**Kick-off: horn tweeter for sound reinforcement cabinets**

Cabinet builders who supply halls and hire firms need a horn tweeter for the top of their range, one that a hire technician can repair at the venue. We plan on 20,000 a year.

**Fit**
- The baffle has a 75 mm hole and four M4 screws on a 92 mm circle, with heads up to 8 mm across.
- The front may cover a 95 mm square at most. There is 60 mm of room behind the mounting face, and the grille sits 15 mm in front of it.
- Mass: 0.9 kg at most.
- The cabinet loom ends in push-on receptacles for 2.8 x 0.8 mm tabs. They can take 53 N to push on and 62 N to pull off.

**Sound and duty**
- It plays from 6 to 18 kHz behind a crossover at 6 kHz or higher.
- At least 100 dB at 1 W and 1 m, with a beam no wider than 60 degrees at 10 kHz.
- Nominal 8 ohms, so by the usual standard never below 6.4 ohms.
- Rated 15 W, meaning 11 V held for hours in a dry room at 25 °C, with programme peaks of 30 W.

**Service**
- A burnt-out moving part is changed on site with hand tools. There is no soldering, and nothing has to be centred by eye.

**Cost and making**
- Aim for a factory cost under 12 euros.
- We are a loudspeaker driver works. Our mould budget allows no more than two slides in any tool, and assembly is by hand at benches with simple fixtures.

**Design reasoning**

## What the brief asks of the motor

Heights below are from the back of the motor; the mounting face lies at 53.5 mm.

- **Current.** Programme peaks of 30 W into 8 ohms give √(2 × 30 / 8) = 2.74 A.
- **Short waves.** At 18 kHz a wavelength is 343 / 18,000 = 19 mm. Air squeezed by the diaphragm must reach its exit within about a quarter of that, 4.8 mm, or parts of the sound cancel.
- **Beam.** A flat source narrows to 60 degrees at 10 kHz only if it is at least 48 mm across, so the mouth must be larger.
- **Repair.** The coil, its diaphragm and its connections must leave as one unit and come back centred by themselves.

## Choices that shape the layout

| Choice | Taken | Alternative | Why it loses |
|---|---|---|---|
| Diaphragm | ring, air slot over its middle | dome on the same coil, slot at its rim | air at the centre is 12.9 mm from the slot, two thirds of a wavelength at 18 kHz |
| Magnet | one ferrite ring, 72 x 32 x 15 mm | two stacked rings | 68.5 mm behind the face and over 1.0 kg |
| Magnet material | ferrite | neodymium | costs more, though a narrower motor could make room for the wires |
| Coil | aluminium ribbon | copper of the same section | 0.0172 × 3.06 / 0.015 = 3.5 ohms, below 6.4 |
| Front outline | 86 mm square, clipped corners | round | 92 + 4.5 + 2 × 2 = 100.5 mm, over 95 |
| Horn and flange | two mouldings, cemented | one moulding | two slides form the waist but cannot core the flange, which stays a slab up to 7 mm thick and sinks |

The ring diaphragm also leaves its centre free. A bullet can stand there, screwed through the pole from behind.

## Gap and coil

The top plate's bore is 26.5 mm and the pole is 25.3 mm. The plate is relieved below, which leaves a straight gap 4.2 mm high. I estimate 1.38 T there, still to be tested. More field would raise the output, but it needs more magnet.

The coil has 37.5 turns of 0.15 x 0.1 mm ribbon at a mean diameter of 25.95 mm.

- Length: 37.5 × π × 25.95 = 3.06 m.
- Resistance: 0.0326 × 3.06 / 0.015 = 6.65 ohms.
- Force: 1.38 × 3.06 = 4.2 N/A, so 2.74 A gives 11.5 N. I take 12 N.

The coil is 4.24 mm high and fills the gap, so nearly all of it faces steel across 0.2 mm of air. That sheds heat at an estimated 8 K/W. At 11 V the hot coil takes about 11.5 W and runs some 92 K above steel at 80 °C, so near 175 °C. Enamel and bonds are of class 220.

The former is PPSU film, which takes a set when wrapped on a hot mandrel. It softens near 220 °C. Polyimide would bear more, and must replace it if the former softens in the 11 V test.

## A diaphragm that is its own spring

The foil is 0.05 mm aluminium, clamped outside 35 mm and inside 16 mm. A stiff V, 3.2 mm wide and 0.4 mm deep, sits on the former. Flat bands just over 3 mm wide on either side bend, guide the coil and return it. Where the foil bends over them, the inner ring, clamp ring and bullet base have edges of 1.2 mm radius, and the carrier 0.2 mm.

I estimate 0.04 mm of peak travel and 55 MPa at 15 W behind the crossover (40 MPa on a steady tone), against 115 MPa that the foil bears for good. It yields at about 0.15 mm. There is no stop before the foil meets its neighbours at 0.3 mm, so full power without a crossover ruins it.

## Air path

The chamber's roof follows the V at 0.3 mm. The slot between 24 and 27 mm has π/4 × (27² − 24²) = 120 mm². The V and half of each band come to about 510 mm², a ratio of 4.3. The farthest air is 4.75 mm from the slot's middle.

The bullet narrows while the horn flares. The passage is 176 mm² at the horn's throat, 603 mm² halfway and 2,150 mm² at the mouth, so it grows by nearly the same factor over each half. The mouth is 52.5 mm across.

## Centring without a fitter's eye

Two dowels in the top plate guide a plastic carrier that holds foil, coil, leads and terminals. They enter its holes at full diameter while the former is still 1.4 mm above the inner ring. The unit is glued on a jig that locates from the same dowel holes.

Errors at their worst: 0.045 (dowel play) + 0.025 (dowel position) + 0.02 (jig) + 0.02 (plate on pole) = 0.11 mm. A hot coil grows another 0.045 mm in radius. That leaves about 0.04 mm of the 0.2 mm, which is tight, as the warm carrier also grows away from its round dowel hole.

The inner ring is glued into the pole over a shim and stays with the motor. The shim, nominally 0.5 mm, is chosen once for each motor so that both clamps lie level within 0.1 mm.

## Clamping the foil

The M3 screw at 0.2 N m gives 0.2 / (0.2 × 0.003) = 330 N on about 110 mm² of inner rim, or 3 MPa. A spring washer keeps an estimated 100 N there as the warm plastic settles. At the outer rim the horn squeezes a 3 mm gasket by a fifth onto the clamp ring.

## Pieces, materials and processes

| Piece | Material | Process and what it asks |
|---|---|---|
| Yoke | steel C10C, zinc plated | forged; pole and magnet seat turned in one chucking |
| Top plate | steel S235, zinc plated | blanked, faced, bored, drilled in a jig centred in the gap |
| Carrier | PBT-GF30 | moulded over both terminals |
| Inner ring, clamp ring, bullet base | PBT-GF30 | moulded; flat seats |
| Diaphragm | aluminium 5052-H32 | foil clamped, pressed, trimmed; shallow V, rounded creases |
| Former | PPSU | cut from film, wrapped hot; open seam |
| Voice coil | aluminium 6063-T6, enamelled | one layer wound on edge |
| Leads | phosphor bronze | sheared from foil and bent |
| Terminals | brass C260, tinned | progressive die; one thickness |
| Shim, gasket | PET, EPDM | steel-rule die; flat |
| Horn | PC-ABS | moulded, two slides; cored from below |
| Flange, bullet | PC-ABS | moulded, textured; draft |

PBT-GF30 goes where there is soldering heat or steady clamping of the foil.

**Bought:** the magnet, two 2.5 x 14 dowels, four M4 x 8 screws with serrated washers, one M3 x 30 screw with spring washer, and an M3 insert.

## Order of assembly

1. Glue the magnet to the yoke. Press the dowels into the plate and glue the plate on with a gauge in the gap. Magnetise and clean.
2. Lay the shim and glue in the inner ring.
3. On the jig, join former, coil, leads, carrier, diaphragm and clamp ring.
4. Lower this unit down the dowels.
5. Set the insert in the bullet base, glue on the bullet, and screw it down from behind.
6. Lay the gasket, fit the horn, and tighten four screws crosswise.
7. Cement on the flange, then sweep for level and rubbing.

## Check against the brief

| Target | Verdict |
|---|---|
| 75 mm hole | met for the body, 74 mm; **missed for the wires** |
| Four M4 screws on 92 mm | met: 4.5 mm holes, flat seats 9 mm wide, which just take 8 mm heads |
| 95 mm square front | met: 86 mm |
| 60 mm behind, 15 mm in front | met: 53.5 and 11.5 mm |
| 0.9 kg | met: 0.76 kg |
| 2.8 x 0.8 tabs, 53 and 62 N | size met; **missed for straight receptacles**, as only flag ones fit under the ledge; forces to be tested. A push goes into the steel plate; a pull bends the carrier's arm to about 70 MPa |
| 6.4 ohms at least | to be tested: 6.65 ohms calculated cold, only 4% in hand, which the ribbon's tolerance can use up, so it must be ordered with at least 6.4 / 3.06 = 2.1 ohms per metre |
| 11 V for hours, 30 W peaks | to be tested; coil near 175 °C |
| 100 dB, 6 to 18 kHz | to be tested |
| 60 degrees at 10 kHz | to be tested; a flat source as wide as the mouth gives 55 |
| On-site change | no soldering: met; hand tools: met with a 2.5 mm key and a 3 mm stub key; centring to be tested, as the warm carrier's growth can use up the 0.04 mm left at worst. That growth, over 22.5 mm from round hole to axis, must be worked out before release, and the gap widened if it takes more |
| 20,000 a year, two slides, bench work | slides met: only the horn needs them, two; every made piece but the coil, former and leads starts in a mould or die. Bench time per piece isn't shown yet and must be worked out for the yearly number |
| 12 euros | not costed; ferrite, moulded plastics and stock fasteners serve it, but parts and labour must be added up before release |

**Weak spots that stay open**
- The base leaves 0.5 mm in the hole, so the installer must notch the cut-out for the wires. The tabs point at the horn's ledge with about 16 mm above them, so they need flag receptacles. Before release the buyer must agree to both the notch and the flag receptacles; otherwise the motor and base must become narrower, which may cost output, and the tabs must get more room above them. The model has neither change yet: it still shows the wider motor and base, and the tabs with about 16 mm above them.
- The horn's ledge leaves about 19 mm over the horn screws, and the flange's back only 53.5 − 38.4 = 15 mm where the key's handle comes out, so they need a stub key with a shorter arm than that.
- A true 15 W held in the hot coil would bring it to about 220 °C, too hot for the PPSU former. If the buyer asks for that beyond the 11 V, the former must be polyimide.

design.py (build123d, millimetres) builds the pieces and their assembly, and ends with product, the parts list, where each made piece names the folder of its shop programs.

FILE: design.py
"""Bullet horn tweeter: ring diaphragm, 25.8 mm coil, 8 ohms, 15 W."""
from math import atan2, radians, sqrt, tan

from build123d import *


MOUNT_Z = 53.5  # the face that lies on the baffle
WALL, DRAFT, BORE_DRAFT, TEXTURE_DRAFT = 2, 1, 0.6, 3
PLAY, WIDE_PLAY = 0.2, 0.4
LEAD_IN, EDGE_R, INNER_R = 0.4, 0.4, 0.6

# Horn screws ISO 4762 M4, tightened to 0.35 N m on the plastic; serrated washers DIN 6798 A 4.3, bedded in
M4, M4_CLEAR = 4, 4.5
SCREW_CIRCLE = 62
HEAD_D, HEAD_EDGE_R, KEY_AF = 7, 0.7, 3
WASHER_D, WASHER_BORE, WASHER_T, WASHER_H = 8, 4.3, 0.5, 0.9
TEETH, TOOTH_L, TOOTH_W, TOOTH_T, TOOTH_TWIST = 12, 1.1, 1.7, 0.4, 35
HORN_SCREW_L = 8  # its tip stays 2 clear of the magnet even on a flat washer

# Bullet screw ISO 4762 M3, tightened to 0.2 N m; spring washer DIN 127 B 3; heat-set insert M3, 4.6 over its knurl
M3, M3_CLEAR, M3_HEAD_D, M3_KEY_AF, BULLET_SCREW_L = 3, 3.4, 5.5, 2.5, 30
SPRING_D, SPRING_BORE, SPRING_T, SPRING_SLIT = 6.2, 3.1, 0.8, 0.4
INSERT_D, INSERT_L = 4, 6

# Magnet system: 1.4 T in the gap
BACK_D, BACK_T, BACK_EDGE_R = 65, 9, 2
BACK_FLAT_D, BACK_CONE_H = 44, 3.3
POLE_D, POLE_ROOT_R = 25.3, 1.5
HEAD_BORE_D, HEAD_BORE_H, PILOT_D, PILOT_DEPTH = 7, 9, 12, 3
MAGNET_D, MAGNET_H = 72, 15
MAGNET_BORE = 32
PLATE_D, PLATE_T, PLATE_CHAMFER = 70, 5.5, 1.2
GAP_D, GAP_H, RELIEF_D = 26.5, 4.2, 27.3
DOWEL_D, DOWEL_L, DOWEL_PROUD, DOWEL_CIRCLE = 2.5, 14, 9, 45  # ISO 2338
DOWEL_CHAMFER, DOWEL_PRESS, DOWEL_PLAY = 0.25, 0.02, 0.05
PLATE_Z = BACK_T + MAGNET_H
SEAT_Z = PLATE_Z + PLATE_T
DOWEL_Z = SEAT_Z + DOWEL_PROUD - DOWEL_L

# Diaphragm unit: 3.1 m of ribbon on edge gives 7 ohms and 4.2 N/A
COIL_D, RIBBON_W, RIBBON_T, COIL_PITCH, TURNS = 25.8, 0.15, 0.1, 0.11, 37.5
FOIL, FORMER_SEAM, SEAM_ANGLE = 0.05, 0.5, -5
FOIL_D, FREE_OUT_D, FREE_IN_D, FOIL_BORE = 40, 35, 16, 10
V_W, V_TIP_W, V_DEPTH, CREASE_R = 3.2, 0.6, 0.4, 0.5
RAMP_R, BORE_EDGE_R = 1.2, 0.2  # the edges over which the foil bends
CHAMBER, RAMP, SLOT_D, SLOT_H = 0.3, 0.9, 27, 0.5  # air over the foil and its way out
CARRIER_D, CARRIER_T, KERB_H = 44, 2.5, 1.5
ARM_W, ARM_REACH, EAR_REACH, ARM_CORNER_R = 7, 31.5, 25, 1.5
VENT_W, VENT_H, SHIM_T, HUB_L = 1, 0.3, 0.5, 2.5
CLAMP_T, GASKET_RECESS, GATE_FLAT = 3.5, 0.5, 0.6
GASKET_D, GASKET_BORE, GASKET_T, GASKET_SQUEEZE = 35, 29, 3, 0.6
COIL_H = (TURNS + 1) * COIL_PITCH
COIL_Z = SEAT_Z - LEAD_IN - (GAP_H + COIL_H) / 2
V_R = (COIL_D - FOIL) / 2
FOIL_Z = SEAT_Z + CARRIER_T
INNER_RING_T = CARRIER_T - SHIM_T
FORMER_H = FOIL_Z - V_DEPTH - COIL_Z
CLAMP_Z = FOIL_Z + FOIL
GASKET_Z = CLAMP_Z + CLAMP_T - GASKET_RECESS

# Terminals: push-on tabs IEC 61210, size 2.8 x 0.8
TERMINAL_R, TAB_W, TAB_T = 30, 2.8, 0.8
TAB_H, TAB_L, TAB_HOLE_D, TAB_HOLE_DOWN, TAB_CHAMFER = 10.5, 7, 1.2, 1.7, 0.5
FOOT_L, FOOT_W, FOOT_HOLE_D, FOOT_BEND_R = 13.7, 3.6, 1.5, 0.8
LEAD_W, LEAD_H, LEAD_BEND_R, LEAD_LAP = 1, 1.1, 0.2, 1
FOOT_H = (CARRIER_T - TAB_T) / 2
TERMINAL_Z = SEAT_Z + FOOT_H
LEAD_L = TERMINAL_R - FOOT_L + LEAD_LAP - COIL_D / 2

# Bullet
BULLET_D, BULLET_TIP_Z = 24, 65
SPIGOT_D, SPIGOT_L, RIM_H, REGISTER_H, INSERT_BOSS_D, INSERT_BOSS_H = 7.6, 3, 1.5, 3, 9.2, 7
BULLET_H = BULLET_TIP_Z - CLAMP_Z

# Horn; heights from its seat on the top plate
HORN_TURN = -45  # its own axes run through the screws
BASE_D, SKIRT_H, CONE_H, TUBE_ROOT_R = 74, 5, 3.8, 1
BOSS_D, BOSS_H = 11.5, 4
PAD_REACH, PAD_TIP_W, PAD_ANGLE, PAD_CORNER_R, PAD_HOLE_D = 35, 3, 46, 2, 5
TUBE_D, LIP_D, MOUTH_H = 53, 54, 35
FACE_D, FACE_H = 73, 31
BELL_R, BELL_ANGLE = 31, 33
THROAT_D, THROAT_ANGLE, NECK_R, NECK_ANGLE = 28, 6, 61, 13
LEDGE_D, LEDGE_H, LEDGE_T = 78, 29.3, 1.5
SEAT_BORE, POST_D, KNEE_H, ROOM_H, PAD_WALL, PAD_ROOM_H = 64, 9, 3, 29, 1.4, 2.8
THROAT_H = GASKET_Z + GASKET_T - GASKET_SQUEEZE - SEAT_Z

# Flange: four M4 screws on a 92 mm circle, round a 75 mm baffle hole
FLANGE_W, FLANGE_D, MOUNT_CIRCLE = 86, 101, 92
EDGE_T, SIDE_T, CROWN_T = 2.8, 5.6, 7.3
POCKET_D, POCKET_FLOOR_T, POCKET_FLOOR_R = 10.5, 3, 0.8
FLANGE_WALL = 2.4

UP = (Align.CENTER, Align.CENTER, Align.MIN)
DOWN = (Align.CENTER, Align.CENTER, Align.MAX)


def lean(height, angle=DRAFT):
    return height * tan(radians(angle))


def nearest(sketch, point):
    return sketch.vertices().sort_by_distance(point)[0]


def corners(circle):
    return PolarLocations(circle / 2, 4, 45)


def dowels():
    return PolarLocations(DOWEL_CIRCLE / 2, 2, 90)


def sides(radius, z=0):
    return [Rot(0, 0, angle) * Pos(radius, 0, z) for angle in (0, 180)]


def ring(outside, bore, height):
    with BuildPart() as body:
        Cylinder(outside / 2, height, align=UP)
        Hole(bore / 2)
    return body.part


def chamber_wall(rim_d, end_d, air=CHAMBER):
    """Points that follow half the diaphragm at a distance, from a clamped rim toward the tip of the V."""
    way = 1 if rim_d > end_d else -1
    shoulder = V_R + way * V_W / 2
    drop = abs(shoulder - end_d / 2) * 2 * V_DEPTH / (V_W - V_TIP_W)
    return [(rim_d / 2, 0), (rim_d / 2 - way * RAMP, air), (shoulder, air), (end_d / 2, air - drop)]


def make_yoke():
    edge, root = (BACK_D / 2, BACK_CONE_H), (POLE_D / 2, BACK_T)
    tip, mouth = (POLE_D / 2, SEAT_Z), (PILOT_D / 2, SEAT_Z)
    with BuildPart() as yoke:
        with BuildSketch(Plane.XZ) as section:
            Polygon((0, 0), (BACK_FLAT_D / 2, 0), edge, (BACK_D / 2, BACK_T), root, tip, mouth,
                    (PILOT_D / 2, SEAT_Z - PILOT_DEPTH), (0, SEAT_Z - PILOT_DEPTH), align=None)
            fillet(nearest(section, edge), BACK_EDGE_R)
            fillet(nearest(section, root), POLE_ROOT_R)
            chamfer([nearest(section, tip), nearest(section, mouth)], LEAD_IN)
        revolve()
        with Locations(Rot(180, 0, 0)):
            CounterBoreHole(M3_CLEAR / 2, HEAD_BORE_D / 2, HEAD_BORE_H)
    return yoke.part


def make_magnet():
    with BuildPart() as magnet:
        add(ring(MAGNET_D, MAGNET_BORE, MAGNET_H))
        chamfer(magnet.edges().filter_by(GeomType.CIRCLE), LEAD_IN)
    return magnet.part


def make_top_plate():
    with BuildPart() as plate:
        # The relief under the bore crowds the flux into the gap.
        with BuildSketch(Plane.XZ) as section:
            Polygon((RELIEF_D / 2, 0), (PLATE_D / 2, 0), (PLATE_D / 2, PLATE_T), (GAP_D / 2, PLATE_T),
                    (GAP_D / 2, PLATE_T - LEAD_IN - GAP_H), align=None)
            chamfer(nearest(section, (PLATE_D / 2, PLATE_T)), PLATE_CHAMFER)
            chamfer(nearest(section, (GAP_D / 2, PLATE_T)), LEAD_IN)
        revolve()
        with corners(SCREW_CIRCLE):
            Hole(M4 / 2)
        with dowels():
            Hole((DOWEL_D - DOWEL_PRESS) / 2)
    return plate.part


def make_dowel():
    """Stands so high that it guides the carrier before the former comes down to the inner ring."""
    with BuildPart() as dowel:
        Cylinder(DOWEL_D / 2, DOWEL_L, align=UP)
        chamfer(dowel.edges().filter_by(GeomType.CIRCLE), DOWEL_CHAMFER)
    return dowel.part


def foil_line(inner, outer, lift):
    """Section of the foil's underside, or of the face that lies lift above it."""
    shift = lift * tan(atan2(2 * V_DEPTH, V_W - V_TIP_W) / 2)
    top, tip = V_W / 2 - shift, V_TIP_W / 2 - shift
    points = [(inner, 0), (V_R - top, 0), (V_R - tip, -V_DEPTH), (V_R + tip, -V_DEPTH), (V_R + top, 0), (outer, 0)]
    with BuildLine() as line:
        FilletPolyline([(r, z + lift) for r, z in points], radius=[CREASE_R + way * lift for way in (1, -1, -1, 1)])
    return line.line


def make_diaphragm():
    """A stiff V between two flat bands, its spring and its guide; 15 W above 6 kHz bends them to 40 MPa."""
    with BuildPart() as diaphragm:
        with BuildSketch(Plane.XZ):
            with BuildLine():
                for lift in (0, FOIL):
                    add(foil_line(FOIL_BORE / 2, FOIL_D / 2, lift))
                for rim in (FOIL_BORE / 2, FOIL_D / 2):
                    Line((rim, 0), (rim, FOIL))
            make_face()
        revolve()
    return diaphragm.part


def make_former():
    with BuildPart() as former:
        add(ring(COIL_D, COIL_D - 2 * FOIL, FORMER_H))
        Box(COIL_D, FORMER_SEAM, FORMER_H, align=(Align.MIN, Align.CENTER, Align.MIN), mode=Mode.SUBTRACT)
    return former.part


def make_voice_coil():
    """Fills the gap's height, to shed its heat at 8 K/W: 175 C at the rated 11 V, with enamel and bond of class 220."""
    # The bonded turns as one ring
    return ring(COIL_D + 2 * RIBBON_W, COIL_D, COIL_H)


def make_lead():
    """Foil strip from the former to the underside of a terminal's foot."""
    with BuildPart() as lead:
        with BuildSketch(Plane.XZ) as section:
            Polygon((0, 0), (0, -LEAD_H), (FOIL, -LEAD_H), (FOIL, -FOIL), (LEAD_L, -FOIL), (LEAD_L, 0), align=None)
            fillet(nearest(section, (FOIL, -FOIL)), LEAD_BEND_R)
            fillet(nearest(section, (0, 0)), LEAD_BEND_R + FOIL)
        extrude(amount=LEAD_W / 2, both=True)
    return lead.part


def make_terminal():
    half = TAB_T / 2
    with BuildPart() as terminal:
        with BuildSketch(Plane.XZ) as section:
            Polygon((-FOOT_L, 0), (half, 0), (half, TAB_H), (-half, TAB_H), (-half, TAB_T), (-FOOT_L, TAB_T), align=None)
            fillet(nearest(section, (-half, TAB_T)), FOOT_BEND_R)
            fillet(nearest(section, (half, 0)), FOOT_BEND_R + TAB_T)
        extrude(amount=FOOT_W / 2, both=True)
        # Two shoulders stop the receptacle.
        with Locations((0, 0, TAB_H)), GridLocations(0, TAB_W + FOOT_W, 1, 2):
            Box(TAB_T, FOOT_W, TAB_L, align=DOWN, mode=Mode.SUBTRACT)
        chamfer(terminal.edges().group_by(Axis.Z)[-1].filter_by(Axis.X), TAB_CHAMFER)
        with Locations(Location((0, 0, TAB_H - TAB_HOLE_DOWN), (0, 90, 0))):
            Hole(TAB_HOLE_D / 2)
        # The carrier's plastic keys through the foot.
        with Locations((-FOOT_L / 2, 0, 0)):
            Hole(FOOT_HOLE_D / 2)
    return terminal.part


def carrier_body():
    slot, hole = dowels()
    fit = DOWEL_D + DOWEL_PLAY
    with BuildPart() as body:
        with BuildSketch() as plan:
            Circle(CARRIER_D / 2)
            Rectangle(2 * ARM_REACH, ARM_W)
            Rectangle(ARM_W, 2 * EAR_REACH)
            fillet(plan.vertices(), ARM_CORNER_R)
        extrude(amount=CARRIER_T)
        # The kerb takes the foil and the clamp ring.
        with BuildSketch(Plane.XY.offset(CARRIER_T)):
            Circle(CARRIER_D / 2)
            Circle((FOIL_D + PLAY) / 2, mode=Mode.SUBTRACT)
        extrude(amount=KERB_H)
        Hole(FREE_OUT_D / 2)
        fillet(body.edges(Select.LAST).sort_by(Axis.Z)[-1], BORE_EDGE_R)
        # A hole and a slot take the dowels; the slot takes up their error of pitch.
        with BuildSketch():
            with Locations(hole):
                Circle(fit / 2)
            with Locations(slot):
                SlotCenterToCenter(WIDE_PLAY, fit)
        extrude(amount=CARRIER_T + KERB_H, mode=Mode.SUBTRACT)
        chamfer(body.edges(Select.LAST).group_by(Axis.Z)[0], DOWEL_CHAMFER)
        # A groove lets out the air that warms behind the foil.
        with PolarLocations(FOIL_D / 2, 1, HORN_TURN):
            Box(CARRIER_D - FREE_OUT_D, VENT_W, VENT_H, align=UP, mode=Mode.SUBTRACT)
    return body.part


def make_carrier():
    terminals = [place * make_terminal() for place in sides(TERMINAL_R, FOOT_H)]
    with BuildPart() as carrier:
        add(carrier_body())
        add(terminals, mode=Mode.SUBTRACT)
    return carrier.part


def make_shim():
    """One film, shut in under the inner ring; a motor whose pole is over 0.1 off level with its plate takes the next thickness."""
    return ring(BULLET_D, PILOT_D + PLAY, SHIM_T)


def make_inner_ring():
    """Bears the foil's inner rim and guides the bullet; its hub is glued in the pole, so it stays at a change of diaphragm."""
    bore, hub, foot = (SPIGOT_D + PLAY) / 2, (PILOT_D - PLAY) / 2, -INNER_RING_T - HUB_L
    with BuildPart() as inner:
        with BuildSketch(Plane.XZ) as section:
            Polygon((bore, 0), *chamber_wall(FREE_IN_D, BULLET_D, -CHAMBER),
                    (BULLET_D / 2, -INNER_RING_T), (hub, -INNER_RING_T), (hub, foot), (bore, foot), align=None)
            chamfer([nearest(section, (bore, 0)), nearest(section, (hub, foot))], LEAD_IN)
            fillet(nearest(section, (FREE_IN_D / 2, 0)), RAMP_R)
        revolve()
    return inner.part


def make_clamp_ring():
    """Pinches the foil's outer rim and roofs the outer half of the chamber; the horn presses on it through the gasket."""
    recess, floor = GASKET_D / 2 + PLAY, CLAMP_T - GASKET_RECESS
    with BuildPart() as clamp:
        with BuildSketch(Plane.XZ) as section:
            Polygon(*chamber_wall(FREE_OUT_D, SLOT_D), (SLOT_D / 2, SLOT_H), (THROAT_D / 2, floor), (recess, floor),
                    (recess + GASKET_RECESS, CLAMP_T), (FOIL_D / 2 - lean(CLAMP_T), CLAMP_T), (FOIL_D / 2, 0), align=None)
            fillet(nearest(section, (FREE_OUT_D / 2, 0)), RAMP_R)
        revolve()
        split(bisect_by=Plane.XZ.offset(GATE_FLAT - FOIL_D / 2))
    return clamp.part


def make_bullet_base():
    """Clamps the foil's inner rim, at 3 MPa, and roofs the inner half of the chamber; the screw draws the insert into its boss."""
    spigot, boss, register = SPIGOT_D / 2, INSERT_BOSS_D / 2, (BULLET_D - PLAY) / 2 - WALL
    with BuildPart() as base:
        with BuildSketch(Plane.XZ) as section:
            Polygon((0, -SPIGOT_L), (spigot, -SPIGOT_L), (spigot, 0), *chamber_wall(FREE_IN_D, BULLET_D),
                    (BULLET_D / 2, RIM_H), (register, RIM_H), (register, REGISTER_H),
                    (boss + lean(INSERT_BOSS_H - REGISTER_H), REGISTER_H), (boss, INSERT_BOSS_H), (0, INSERT_BOSS_H), align=None)
            chamfer(nearest(section, (spigot, -SPIGOT_L)), LEAD_IN)
            fillet(nearest(section, (FREE_IN_D / 2, 0)), RAMP_R)
            fillet([nearest(section, (spigot, 0)), nearest(section, (boss, REGISTER_H))], EDGE_R)
        revolve()
        with Locations((0, 0, INSERT_BOSS_H)):
            CounterBoreHole(M3_CLEAR / 2, INSERT_D / 2, INSERT_BOSS_H)
    return base.part


def make_bullet():
    """Half an ellipsoid, glued on the register of its base."""
    with BuildPart() as bullet:
        with BuildSketch(Plane.XZ):
            with Locations((0, RIM_H)):
                Rectangle(BULLET_D, BULLET_H, align=Align.MIN)
            Ellipse(BULLET_D / 2, BULLET_H, mode=Mode.INTERSECT)
            Ellipse(BULLET_D / 2 - WALL, BULLET_H - WALL, mode=Mode.SUBTRACT)
        revolve()
    return bullet.part


def make_insert():
    # Without its knurl, which melts into the boss
    with BuildPart() as insert:
        Cylinder(INSERT_D / 2, INSERT_L, align=DOWN)
        Hole(M3 / 2)
    return insert.part


def make_gasket():
    """Squeezed by a fifth, it bulges flush with the throat."""
    return ring(GASKET_D, GASKET_BORE, GASKET_T)


def flare(wall=0):
    """Half the section of the air passage, grown by wall; round the bullet it opens nearly exponentially."""
    with BuildSketch() as section:
        with BuildLine():
            low = JernArc((THROAT_D / 2 + wall, THROAT_H), (lean(1, THROAT_ANGLE), 1), NECK_R - wall, -NECK_ANGLE)
            high = JernArc(low @ 1, low % 1, BELL_R - wall, -BELL_ANGLE)
            Polyline(high @ 1, (0, (high @ 1).Y), (0, THROAT_H), low @ 0)
        make_face()
    return section.sketch


def pad_outline():
    """Both terminal pads, whose flanks run into the tube."""
    root = TUBE_D / 2 / sqrt(2)
    wide = PAD_TIP_W / 2 + lean(PAD_REACH - root, PAD_ANGLE)
    with BuildSketch() as pads:
        Polygon((0, -wide), (root, -wide), (PAD_REACH, -PAD_TIP_W / 2),
                (PAD_REACH, PAD_TIP_W / 2), (root, wide), (0, wide), align=None)
        fillet(pads.vertices().group_by(Axis.X)[-1], PAD_CORNER_R)
        mirror(about=Plane.YZ)
    return pads.sketch.rotate(Axis.Z, -HORN_TURN)


def base_holes():
    with BuildPart() as holes:
        for places, d in ((PolarLocations(SCREW_CIRCLE / 2, 4), M4_CLEAR), (PolarLocations(TERMINAL_R, 2, -HORN_TURN), PAD_HOLE_D)):
            with places:
                Cone(d / 2 + lean(BOSS_H), d / 2, BOSS_H, align=UP)
    return holes.part


def make_horn():
    tube, lip, under = TUBE_D / 2, LIP_D / 2, LEDGE_H - LEDGE_T
    skirt, inside = (PLATE_D + WIDE_PLAY) / 2, TUBE_D / 2 - WALL
    with BuildPart() as bosses:
        with BuildSketch():
            add(pad_outline())
            for angle in (0, 90):
                SlotCenterToCenter(SCREW_CIRCLE, BOSS_D, rotation=angle)
        extrude(amount=BOSS_H)
        fillet(bosses.edges().group_by(Axis.Z)[-1], EDGE_R)
    # Cored under the base and between tube and flare
    with BuildPart() as room:
        with BuildSketch(Plane.XZ) as section:
            Polygon((0, 0), (SEAT_BORE / 2, 0), (inside + lean(ROOM_H - KNEE_H, BORE_DRAFT), KNEE_H), (inside, ROOM_H), (0, ROOM_H), align=None)
            add(flare(WALL), mode=Mode.SUBTRACT)
            # The flare's foot covers the whole gasket.
            Polygon((0, THROAT_H), (GASKET_D / 2, THROAT_H), (GASKET_D / 2 + lean(ROOM_H - THROAT_H), ROOM_H), (0, ROOM_H),
                    align=None, mode=Mode.SUBTRACT)
            fillet(section.vertices().group_by(Axis.Y)[-1], INNER_R)
        revolve()
        with BuildSketch():
            offset(pad_outline(), -PAD_WALL)
        extrude(amount=PAD_ROOM_H, taper=DRAFT)
        with PolarLocations(SCREW_CIRCLE / 2, 4):
            Cone(POST_D / 2, POST_D / 2 + lean(KNEE_H), KNEE_H, align=UP, mode=Mode.SUBTRACT)
    with BuildPart() as horn:
        with BuildSketch(Plane.XZ) as section:
            Polygon((0, 0), (skirt - PLATE_CHAMFER, 0), (skirt, -PLATE_CHAMFER), (skirt + lean(SKIRT_H), -SKIRT_H),
                    (BASE_D / 2, -SKIRT_H), (BASE_D / 2, 0), (tube, CONE_H), (tube, under - lean(LEDGE_D / 2 - tube)),
                    (LEDGE_D / 2, under), (LEDGE_D / 2, LEDGE_H), (FACE_D / 2, LEDGE_H), (FACE_D / 2, FACE_H),
                    (lip + lean(MOUTH_H - FACE_H), FACE_H), (lip, MOUTH_H), (0, MOUTH_H), align=None)
            add(flare(), mode=Mode.SUBTRACT)
            fillet(nearest(section, (tube, under)), INNER_R)
            fillet(nearest(section, (tube, CONE_H)), TUBE_ROOT_R)
        revolve()
        add(bosses.part)
        add(room.part, mode=Mode.SUBTRACT)
        add(base_holes(), mode=Mode.SUBTRACT)
        # The flange's screw seats meet three notches in the ledge, which set it square, and the gate's flat.
        with BuildSketch(Plane.XY.offset(LEDGE_H)):
            with PolarLocations(MOUNT_CIRCLE / 2, 4):
                Circle(POCKET_D / 2 + WALL + PLAY)
        extrude(amount=-WALL, mode=Mode.SUBTRACT)
        split(bisect_by=Plane.XZ.offset(GATE_FLAT - LEDGE_D / 2))
    return horn.part

def make_flange():
    """Cemented on the horn's ledge; the seam is the fine step round the flat face."""
    bore, rim, seat = (FACE_D + PLAY) / 2, FLANGE_D / 2, SEAT_Z + LEDGE_H - MOUNT_Z
    with BuildSketch() as outline:
        Rectangle(FLANGE_W, FLANGE_W)
        Circle(rim, mode=Mode.INTERSECT)
    # Cored from behind, round the four screw seats
    with BuildPart() as room:
        with BuildSketch():
            offset(outline.sketch, -FLANGE_WALL)
        extrude(amount=seat, taper=DRAFT)
        with BuildSketch(Plane.XZ):
            Polygon((0, 0), (rim, 0), (rim, EDGE_T - FLANGE_WALL), (FLANGE_W / 2 - FLANGE_WALL - PLAY, seat - LEDGE_T + PLAY),
                    (LEDGE_D / 2 + PLAY, seat), (0, seat), align=None)
        revolve(mode=Mode.INTERSECT)
        with corners(MOUNT_CIRCLE):
            Cone(POCKET_D / 2 + WALL - lean(seat), POCKET_D / 2 + WALL, seat, align=UP, mode=Mode.SUBTRACT)
    # The screw seats run out straight to the corners.
    with BuildPart() as pockets:
        with BuildSketch(Plane.XY.offset(POCKET_FLOOR_T)):
            with corners(MOUNT_CIRCLE + POCKET_D):
                SlotCenterToCenter(POCKET_D, POCKET_D)
        extrude(amount=CROWN_T, taper=-TEXTURE_DRAFT)
        fillet(pockets.edges().group_by(Axis.Z)[0], POCKET_FLOOR_R)
    with BuildPart() as flange:
        extrude(outline.sketch, CROWN_T, taper=TEXTURE_DRAFT)
        with BuildSketch(Plane.XZ):
            with BuildLine():
                crown = ThreePointArc((rim, EDGE_T), (FLANGE_W / 2, SIDE_T), (bore, CROWN_T))
                Polyline(crown @ 1, (bore, 0), (rim + WALL, 0), crown @ 0)
            make_face()
        revolve(mode=Mode.INTERSECT)
        add([room.part, pockets.part], mode=Mode.SUBTRACT)
        with corners(MOUNT_CIRCLE):
            Hole(M4_CLEAR / 2)
    return flange.part


def make_screw(d, length, head_d, key_af):
    with BuildPart() as screw:
        Cylinder(head_d / 2, d, align=UP)
        fillet(screw.edges().sort_by(Axis.Z)[-1], HEAD_EDGE_R)
        Cylinder(d / 2, length, align=DOWN)
        chamfer(screw.edges().sort_by(Axis.Z)[0], LEAD_IN)
        with BuildSketch(Plane.XY.offset(d)):
            RegularPolygon(key_af / 2, 6, major_radius=False)
        extrude(amount=-d / 2, mode=Mode.SUBTRACT)
    return screw.part


def make_lock_washer():
    with BuildPart() as washer:
        with Locations((0, 0, WASHER_H / 2)):
            Cylinder(WASHER_D / 2 - TOOTH_L, WASHER_T)
            with PolarLocations(WASHER_D / 2, TEETH):
                Box(2 * (TOOTH_L + TOOTH_T), TOOTH_W, TOOTH_T, rotation=(-TOOTH_TWIST, 0, 0))
        Cylinder(WASHER_D / 2, WASHER_H, align=UP, mode=Mode.INTERSECT)
        Hole(WASHER_BORE / 2)
    return washer.part


def make_spring_washer():
    """Pressed flat from twice this height: it keeps some 100 N on the foil's rim as the warm plastic settles."""
    with BuildPart() as washer:
        add(ring(SPRING_D, SPRING_BORE, SPRING_T))
        Box(SPRING_D, SPRING_SLIT, SPRING_T, align=(Align.MIN, Align.CENTER, Align.MIN), mode=Mode.SUBTRACT)
    return washer.part


if __name__ == "__main__":
    terminal, lead, dowel = make_terminal(), make_lead(), make_dowel()
    washer, screw = make_lock_washer(), make_screw(M4, HORN_SCREW_L, HEAD_D, KEY_AF)
    plus, minus = sides(TERMINAL_R, TERMINAL_Z)
    flipped = (180, 0, 0)
    assembly = Compound(children=[
        Location((0, 0, 0)) * make_yoke(),  # Yoke-1
        Location((0, 0, BACK_T)) * make_magnet(),  # Magnet-1
        Location((0, 0, PLATE_Z)) * make_top_plate(),  # Top plate-1
        *[Location((0, 0, DOWEL_Z)) * place * dowel for place in dowels()],  # Dowel
        Location((0, 0, SEAT_Z)) * make_carrier(),  # Carrier-1
        Location((0, 0, SEAT_Z)) * make_shim(),  # Shim-1
        Location((0, 0, FOIL_Z)) * make_inner_ring(),  # Inner ring-1
        Location((0, 0, FOIL_Z)) * make_diaphragm(),  # Diaphragm-1
        Location((0, 0, COIL_Z), (0, 0, SEAM_ANGLE)) * make_former(),  # Former-1
        Location((0, 0, COIL_Z), (0, 0, SEAM_ANGLE)) * make_voice_coil(),  # Voice coil-1
        *[place * lead for place in sides(COIL_D / 2, TERMINAL_Z)],  # Lead
        plus * terminal,  # Plus terminal-1
        minus * terminal,  # Minus terminal-1
        Location((0, 0, CLAMP_Z)) * make_clamp_ring(),  # Clamp ring-1
        Location((0, 0, CLAMP_Z)) * make_bullet(),  # Bullet-1
        Location((0, 0, CLAMP_Z)) * make_bullet_base(),  # Bullet base-1
        Location((0, 0, CLAMP_Z + INSERT_BOSS_H)) * make_insert(),  # Insert-1
        Location((0, 0, GASKET_Z)) * make_gasket(),  # Gasket-1
        Location((0, 0, SEAT_Z), (0, 0, HORN_TURN)) * make_horn(),  # Horn-1
        Location((0, 0, MOUNT_Z)) * make_flange(),  # Flange-1
        *[Location((0, 0, SEAT_Z + BOSS_H)) * place * washer for place in corners(SCREW_CIRCLE)],  # Lock washer
        *[Location((0, 0, SEAT_Z + BOSS_H + WASHER_H)) * place * screw for place in corners(SCREW_CIRCLE)],  # Horn screw
        Location((0, 0, HEAD_BORE_H), flipped) * make_spring_washer(),  # Spring washer-1
        Location((0, 0, HEAD_BORE_H - SPRING_T), flipped) * make_screw(M3, BULLET_SCREW_L, M3_HEAD_D, M3_KEY_AF),  # Bullet screw-1
    ])

    above, below = [0, 0, 1], [0, 0, -1]
    start, finish = (Vector(x, 0).rotate(Axis.Z, SEAM_ANGLE) for x in (V_R, -(COIL_D + RIBBON_W) / 2))
    weld_r = (COIL_D + FOIL) / 2 + FOIL
    stainless = {"material": "stainless steel 304", "finish": "stainless steel"}
    blackened = {"material": "spring steel", "finish": "blackened steel"}
    product = {
        "name": "Bullet horn tweeter",
        "yearly": 20000,
        "part_of": "loudspeaker cabinet",
        "stands": False,
        "mounted": ["Flange-1"],
        "pieces": {
            "Yoke": {"folder": "yoke", "material": "cold-heading steel C10C", "finish": "zinc steel"},
            "Top plate": {"folder": "top_plate", "material": "mild steel S235", "finish": "zinc steel"},
            "Carrier": {"folder": "carrier", "material": "PBT-GF30", "finish": "black plastic"},
            "Shim": {"folder": "shim", "material": "PET", "finish": "white plastic"},
            "Inner ring": {"folder": "inner_ring", "material": "PBT-GF30", "finish": "black plastic"},
            "Clamp ring": {"folder": "clamp_ring", "material": "PBT-GF30", "finish": "black plastic"},
            "Diaphragm": {"folder": "diaphragm", "material": "aluminium 5052-H32", "finish": "aluminium", "flexible": True},
            "Former": {"folder": "former", "material": "PPSU", "finish": "#c8781e plastic"},
            "Voice coil": {"folder": "voice_coil", "material": "aluminium 6063-T6", "finish": "aluminium"},
            "Lead": {"folder": "lead", "material": "phosphor bronze", "finish": "bronze", "flexible": True},
            "Plus terminal": {"folder": "terminal", "material": "brass C260", "finish": "#c8645a paint"},  # dye on tin
            "Minus terminal": {"folder": "terminal", "material": "brass C260", "finish": "tin"},
            "Bullet": {"folder": "bullet", "material": "PC-ABS", "finish": "black plastic"},
            "Bullet base": {"folder": "bullet_base", "material": "PBT-GF30", "finish": "black plastic"},
            "Gasket": {"folder": "gasket", "material": "rubber EPDM", "finish": "black rubber"},
            "Horn": {"folder": "horn", "material": "PC-ABS", "finish": "black plastic"},
            "Flange": {"folder": "flange", "material": "PC-ABS", "finish": "black plastic"},
            "Magnet": {"bought": f"ferrite ring magnet Y30 {MAGNET_D} x {MAGNET_BORE} x {MAGNET_H}",
                       "material": "ferrite", "finish": "#7c8183 ceramic", "grams": 240},
            "Insert": {"bought": f"INSERT M3x{INSERT_L}"},
            "Dowel": {"bought": f"ISO2338 {DOWEL_D}x{DOWEL_L}", **stainless},
            "Bullet screw": {"bought": f"ISO4762 M3x{BULLET_SCREW_L}", **stainless},
            "Horn screw": {"bought": f"ISO4762 M4x{HORN_SCREW_L}", **stainless},
            "Lock washer": {"bought": "serrated lock washer DIN 6798 A 4.3", **blackened},
            "Spring washer": {"bought": "spring lock washer DIN 127 B 3", **blackened},
        },
        # Only the diaphragm's V moves with the coil; its rims stay clamped
        "bodies": {"frame": [], "coil": ["Former-1", "Voice coil-1", "Diaphragm-1"]},
        "joins": [
            ["Magnet-1", "Yoke-1", "glue"], ["Top plate-1", "Magnet-1", "glue"], ["Inner ring-1", "Yoke-1", "glue"],
            ["Dowel-1", "Top plate-1", "press"], ["Dowel-2", "Top plate-1", "press"],
            ["Carrier-1", "Plus terminal-1", "overmould"], ["Carrier-1", "Minus terminal-1", "overmould"],
            ["Voice coil-1", "Former-1", "glue"], ["Former-1", "Diaphragm-1", "glue"],
            ["Lead-1", "Plus terminal-1", "solder"], ["Lead-2", "Minus terminal-1", "solder"],
            ["Clamp ring-1", "Carrier-1", "glue"],  # the foil's outer rim is glued between them
            ["Insert-1", "Bullet base-1", "press"],  # set hot and held by its knurl
            ["Bullet-1", "Bullet base-1", "glue"], ["Flange-1", "Horn-1", "glue"],
        ],
        "joints": [{"name": "stroke", "type": "slide", "on": "frame", "moves": "coil",
                    "at": [0, 0, FOIL_Z], "axis": above, "range": [-CHAMBER, CHAMBER]}],
        # No stops by design: the foil yields at four times its peak travel, and meets these faces only in ruinous overload
        "stops": [{"joint": "stroke", "at": CHAMBER, "between": ["Diaphragm-1", "Bullet base-1"]},
                  {"joint": "stroke", "at": -CHAMBER, "between": ["Diaphragm-1", "Inner ring-1"]}],
        # The bands flex beside their clamps
        "bends": [["Diaphragm-1", clamp] for clamp in ("Carrier-1", "Clamp ring-1", "Inner ring-1", "Bullet base-1")],
        # Unstressed at rest, the diaphragm returns the coil to mid-stroke from either side.
        "springs": [{"copy": "Diaphragm-1", "from": ["frame", [FREE_OUT_D / 2, 0, FOIL_Z]],
                     "to": ["coil", [V_R, 0, FOIL_Z - V_DEPTH]]},
                    # The leads are no working springs: each is glued to the former and flexes with it
                    *[{"copy": f"Lead-{n}", "from": ["frame", [way * (COIL_D / 2 + LEAD_L), 0, TERMINAL_Z]],
                       "to": ["coil", [way * COIL_D / 2, 0, TERMINAL_Z - LEAD_H]]} for n, way in ((1, 1), (2, -1))]],
        # The ribbon's two ends, pressed thin, each welded to its lead; the lower one rises in the former's seam
        "cables": [{"d": FOIL, "finish": "aluminium",
                    "through": [*[["coil", [end.X, end.Y, COIL_Z + z], above] for z in heights],
                                *[["frame", [way * weld_r, way * y, TERMINAL_Z - LEAD_H / 2], [0, way, 0]] for y in (-LEAD_W / 2, 0)]]}
                   for way, end, heights in ((1, start, (0, COIL_H)), (-1, finish, (COIL_H,)))],
        "order": [
            {"put": ["Yoke-1"]},
            {"put": ["Magnet-1"], "from": above, "travel": 22},
            {"group": "plate", "steps": [{"put": ["Top plate-1"]}, {"put": ["Dowel-1", "Dowel-2"], "from": above, "travel": 8}]},
            {"put": ["@plate"], "from": above, "travel": 36},  # centred within 0.02 by a gauge in the gap; then magnetised
            {"put": ["Shim-1"], "from": above, "travel": 44},
            {"put": ["Inner ring-1"], "from": above, "travel": 50},
            # Glued and cured on a jig that copies the motor: a stepped mandrel holds the former and the foil's bore, and two
            # sprung taper pins hold the carrier by its dowel holes. So the coil lands within 0.12 of the middle of its gap.
            {"group": "diaphragm unit", "steps": [
                {"put": ["Former-1"]},
                {"put": ["Voice coil-1"], "from": below, "travel": 5},
                {"put": ["Lead-1"], "from": [1, 0, 0], "travel": 10},
                {"put": ["Lead-2"], "from": [-1, 0, 0], "travel": 10},
                {"group": "carrier", "steps": [{"put": ["Plus terminal-1", "Minus terminal-1"]},
                                               {"put": ["Carrier-1"], "from": above, "travel": 16}]},  # moulded on
                {"put": ["@carrier"], "from": above, "travel": 8},
                {"put": ["Diaphragm-1"], "from": above, "travel": 34},
                {"put": ["Clamp ring-1"], "from": above, "travel": 44}]},
            {"put": ["@diaphragm unit"], "from": above, "travel": 66},
            {"group": "phase plug", "steps": [{"put": ["Bullet base-1"]}, {"put": ["Insert-1"], "from": above, "travel": 10},
                                              {"put": ["Bullet-1"], "from": above, "travel": 18}]},
            {"put": ["@phase plug"], "from": above, "travel": 128},
            {"put": ["Spring washer-1"], "from": below, "travel": 15},
            {"put": ["Bullet screw-1"], "from": below, "travel": 38},
            {"put": ["Gasket-1"], "from": above, "travel": 180},
            {"put": ["Horn-1"], "from": above, "travel": 198},
            # Slid in under the horn's face, and tightened crosswise with a stub key
            *[{"put": [f"{name}-{n}"], "path": [[0, 0, lift], list(place.position / 2)]}
              for name, lift in (("Lock washer", 2), ("Horn screw", HORN_SCREW_L + 1))
              for n, place in enumerate(corners(SCREW_CIRCLE), 1)],
            {"put": ["Flange-1"], "from": above, "travel": 215},
        ],
        "show": [{"move": {"stroke": stroke}, "seconds": 0.5} for stroke in (0.2, -0.2) * 6],
        "tolerances": {
            "Yoke": {"datums": [[FREE_IN_D / 2, 0, SEAT_Z], [POLE_D / 2, 0, PLATE_Z]],
                     "features": [{"at": [POLE_D / 2, 0, PLATE_Z], "size": "h8"}, {"at": [BACK_FLAT_D / 2, 0, BACK_T], "place": 0.03}]},
            "Top plate": {"datums": [[FOIL_D / 2, 0, PLATE_T], [GAP_D / 2, 0, PLATE_T / 2]],
                          "features": [{"at": [GAP_D / 2, 0, PLATE_T / 2], "size": "H8"}, {"at": [FOIL_D / 2, 0, 0], "place": 0.03},
                                       *[{"at": [0, way * DOWEL_CIRCLE / 2, PLATE_T / 2], "size": "H7", "position": 0.05} for way in (1, -1)]]},
            "Carrier": {"datums": [[FOIL_D / 2, 0, 0], [0, -DOWEL_CIRCLE / 2, CARRIER_T / 2]],
                        "features": [{"at": [0, -DOWEL_CIRCLE / 2, CARRIER_T / 2], "size": [-0.04, 0.04]}]},  # the slot's width likewise
        },
        # Rated behind a crossover of 6 kHz or more; the temperatures are those of storage and transport.
        "spec": {"size": [FLANGE_W, FLANGE_W, BULLET_TIP_Z], "grams": 760, "watts": 15, "volts": 11,
                 "mates": [["Flange-1", f"PCD {MOUNT_CIRCLE}"]], "celsius": [-10, 60],
                 # A receptacle pushed on and pulled off, and the coil's peak force
                 "loads": [*[{"on": "Plus terminal-1", "newtons": force, "way": way, "at": [TERMINAL_R, 0, TERMINAL_Z + TAB_H]}
                             for force, way in ((53, below), (62, above))], {"joint": "stroke", "newtons": 12}],
                 "flows": [{"of": "air", "in": [V_R, 0, CLAMP_Z + SLOT_H], "out": [V_R, 0, SEAT_Z + FACE_H]}]},
    }
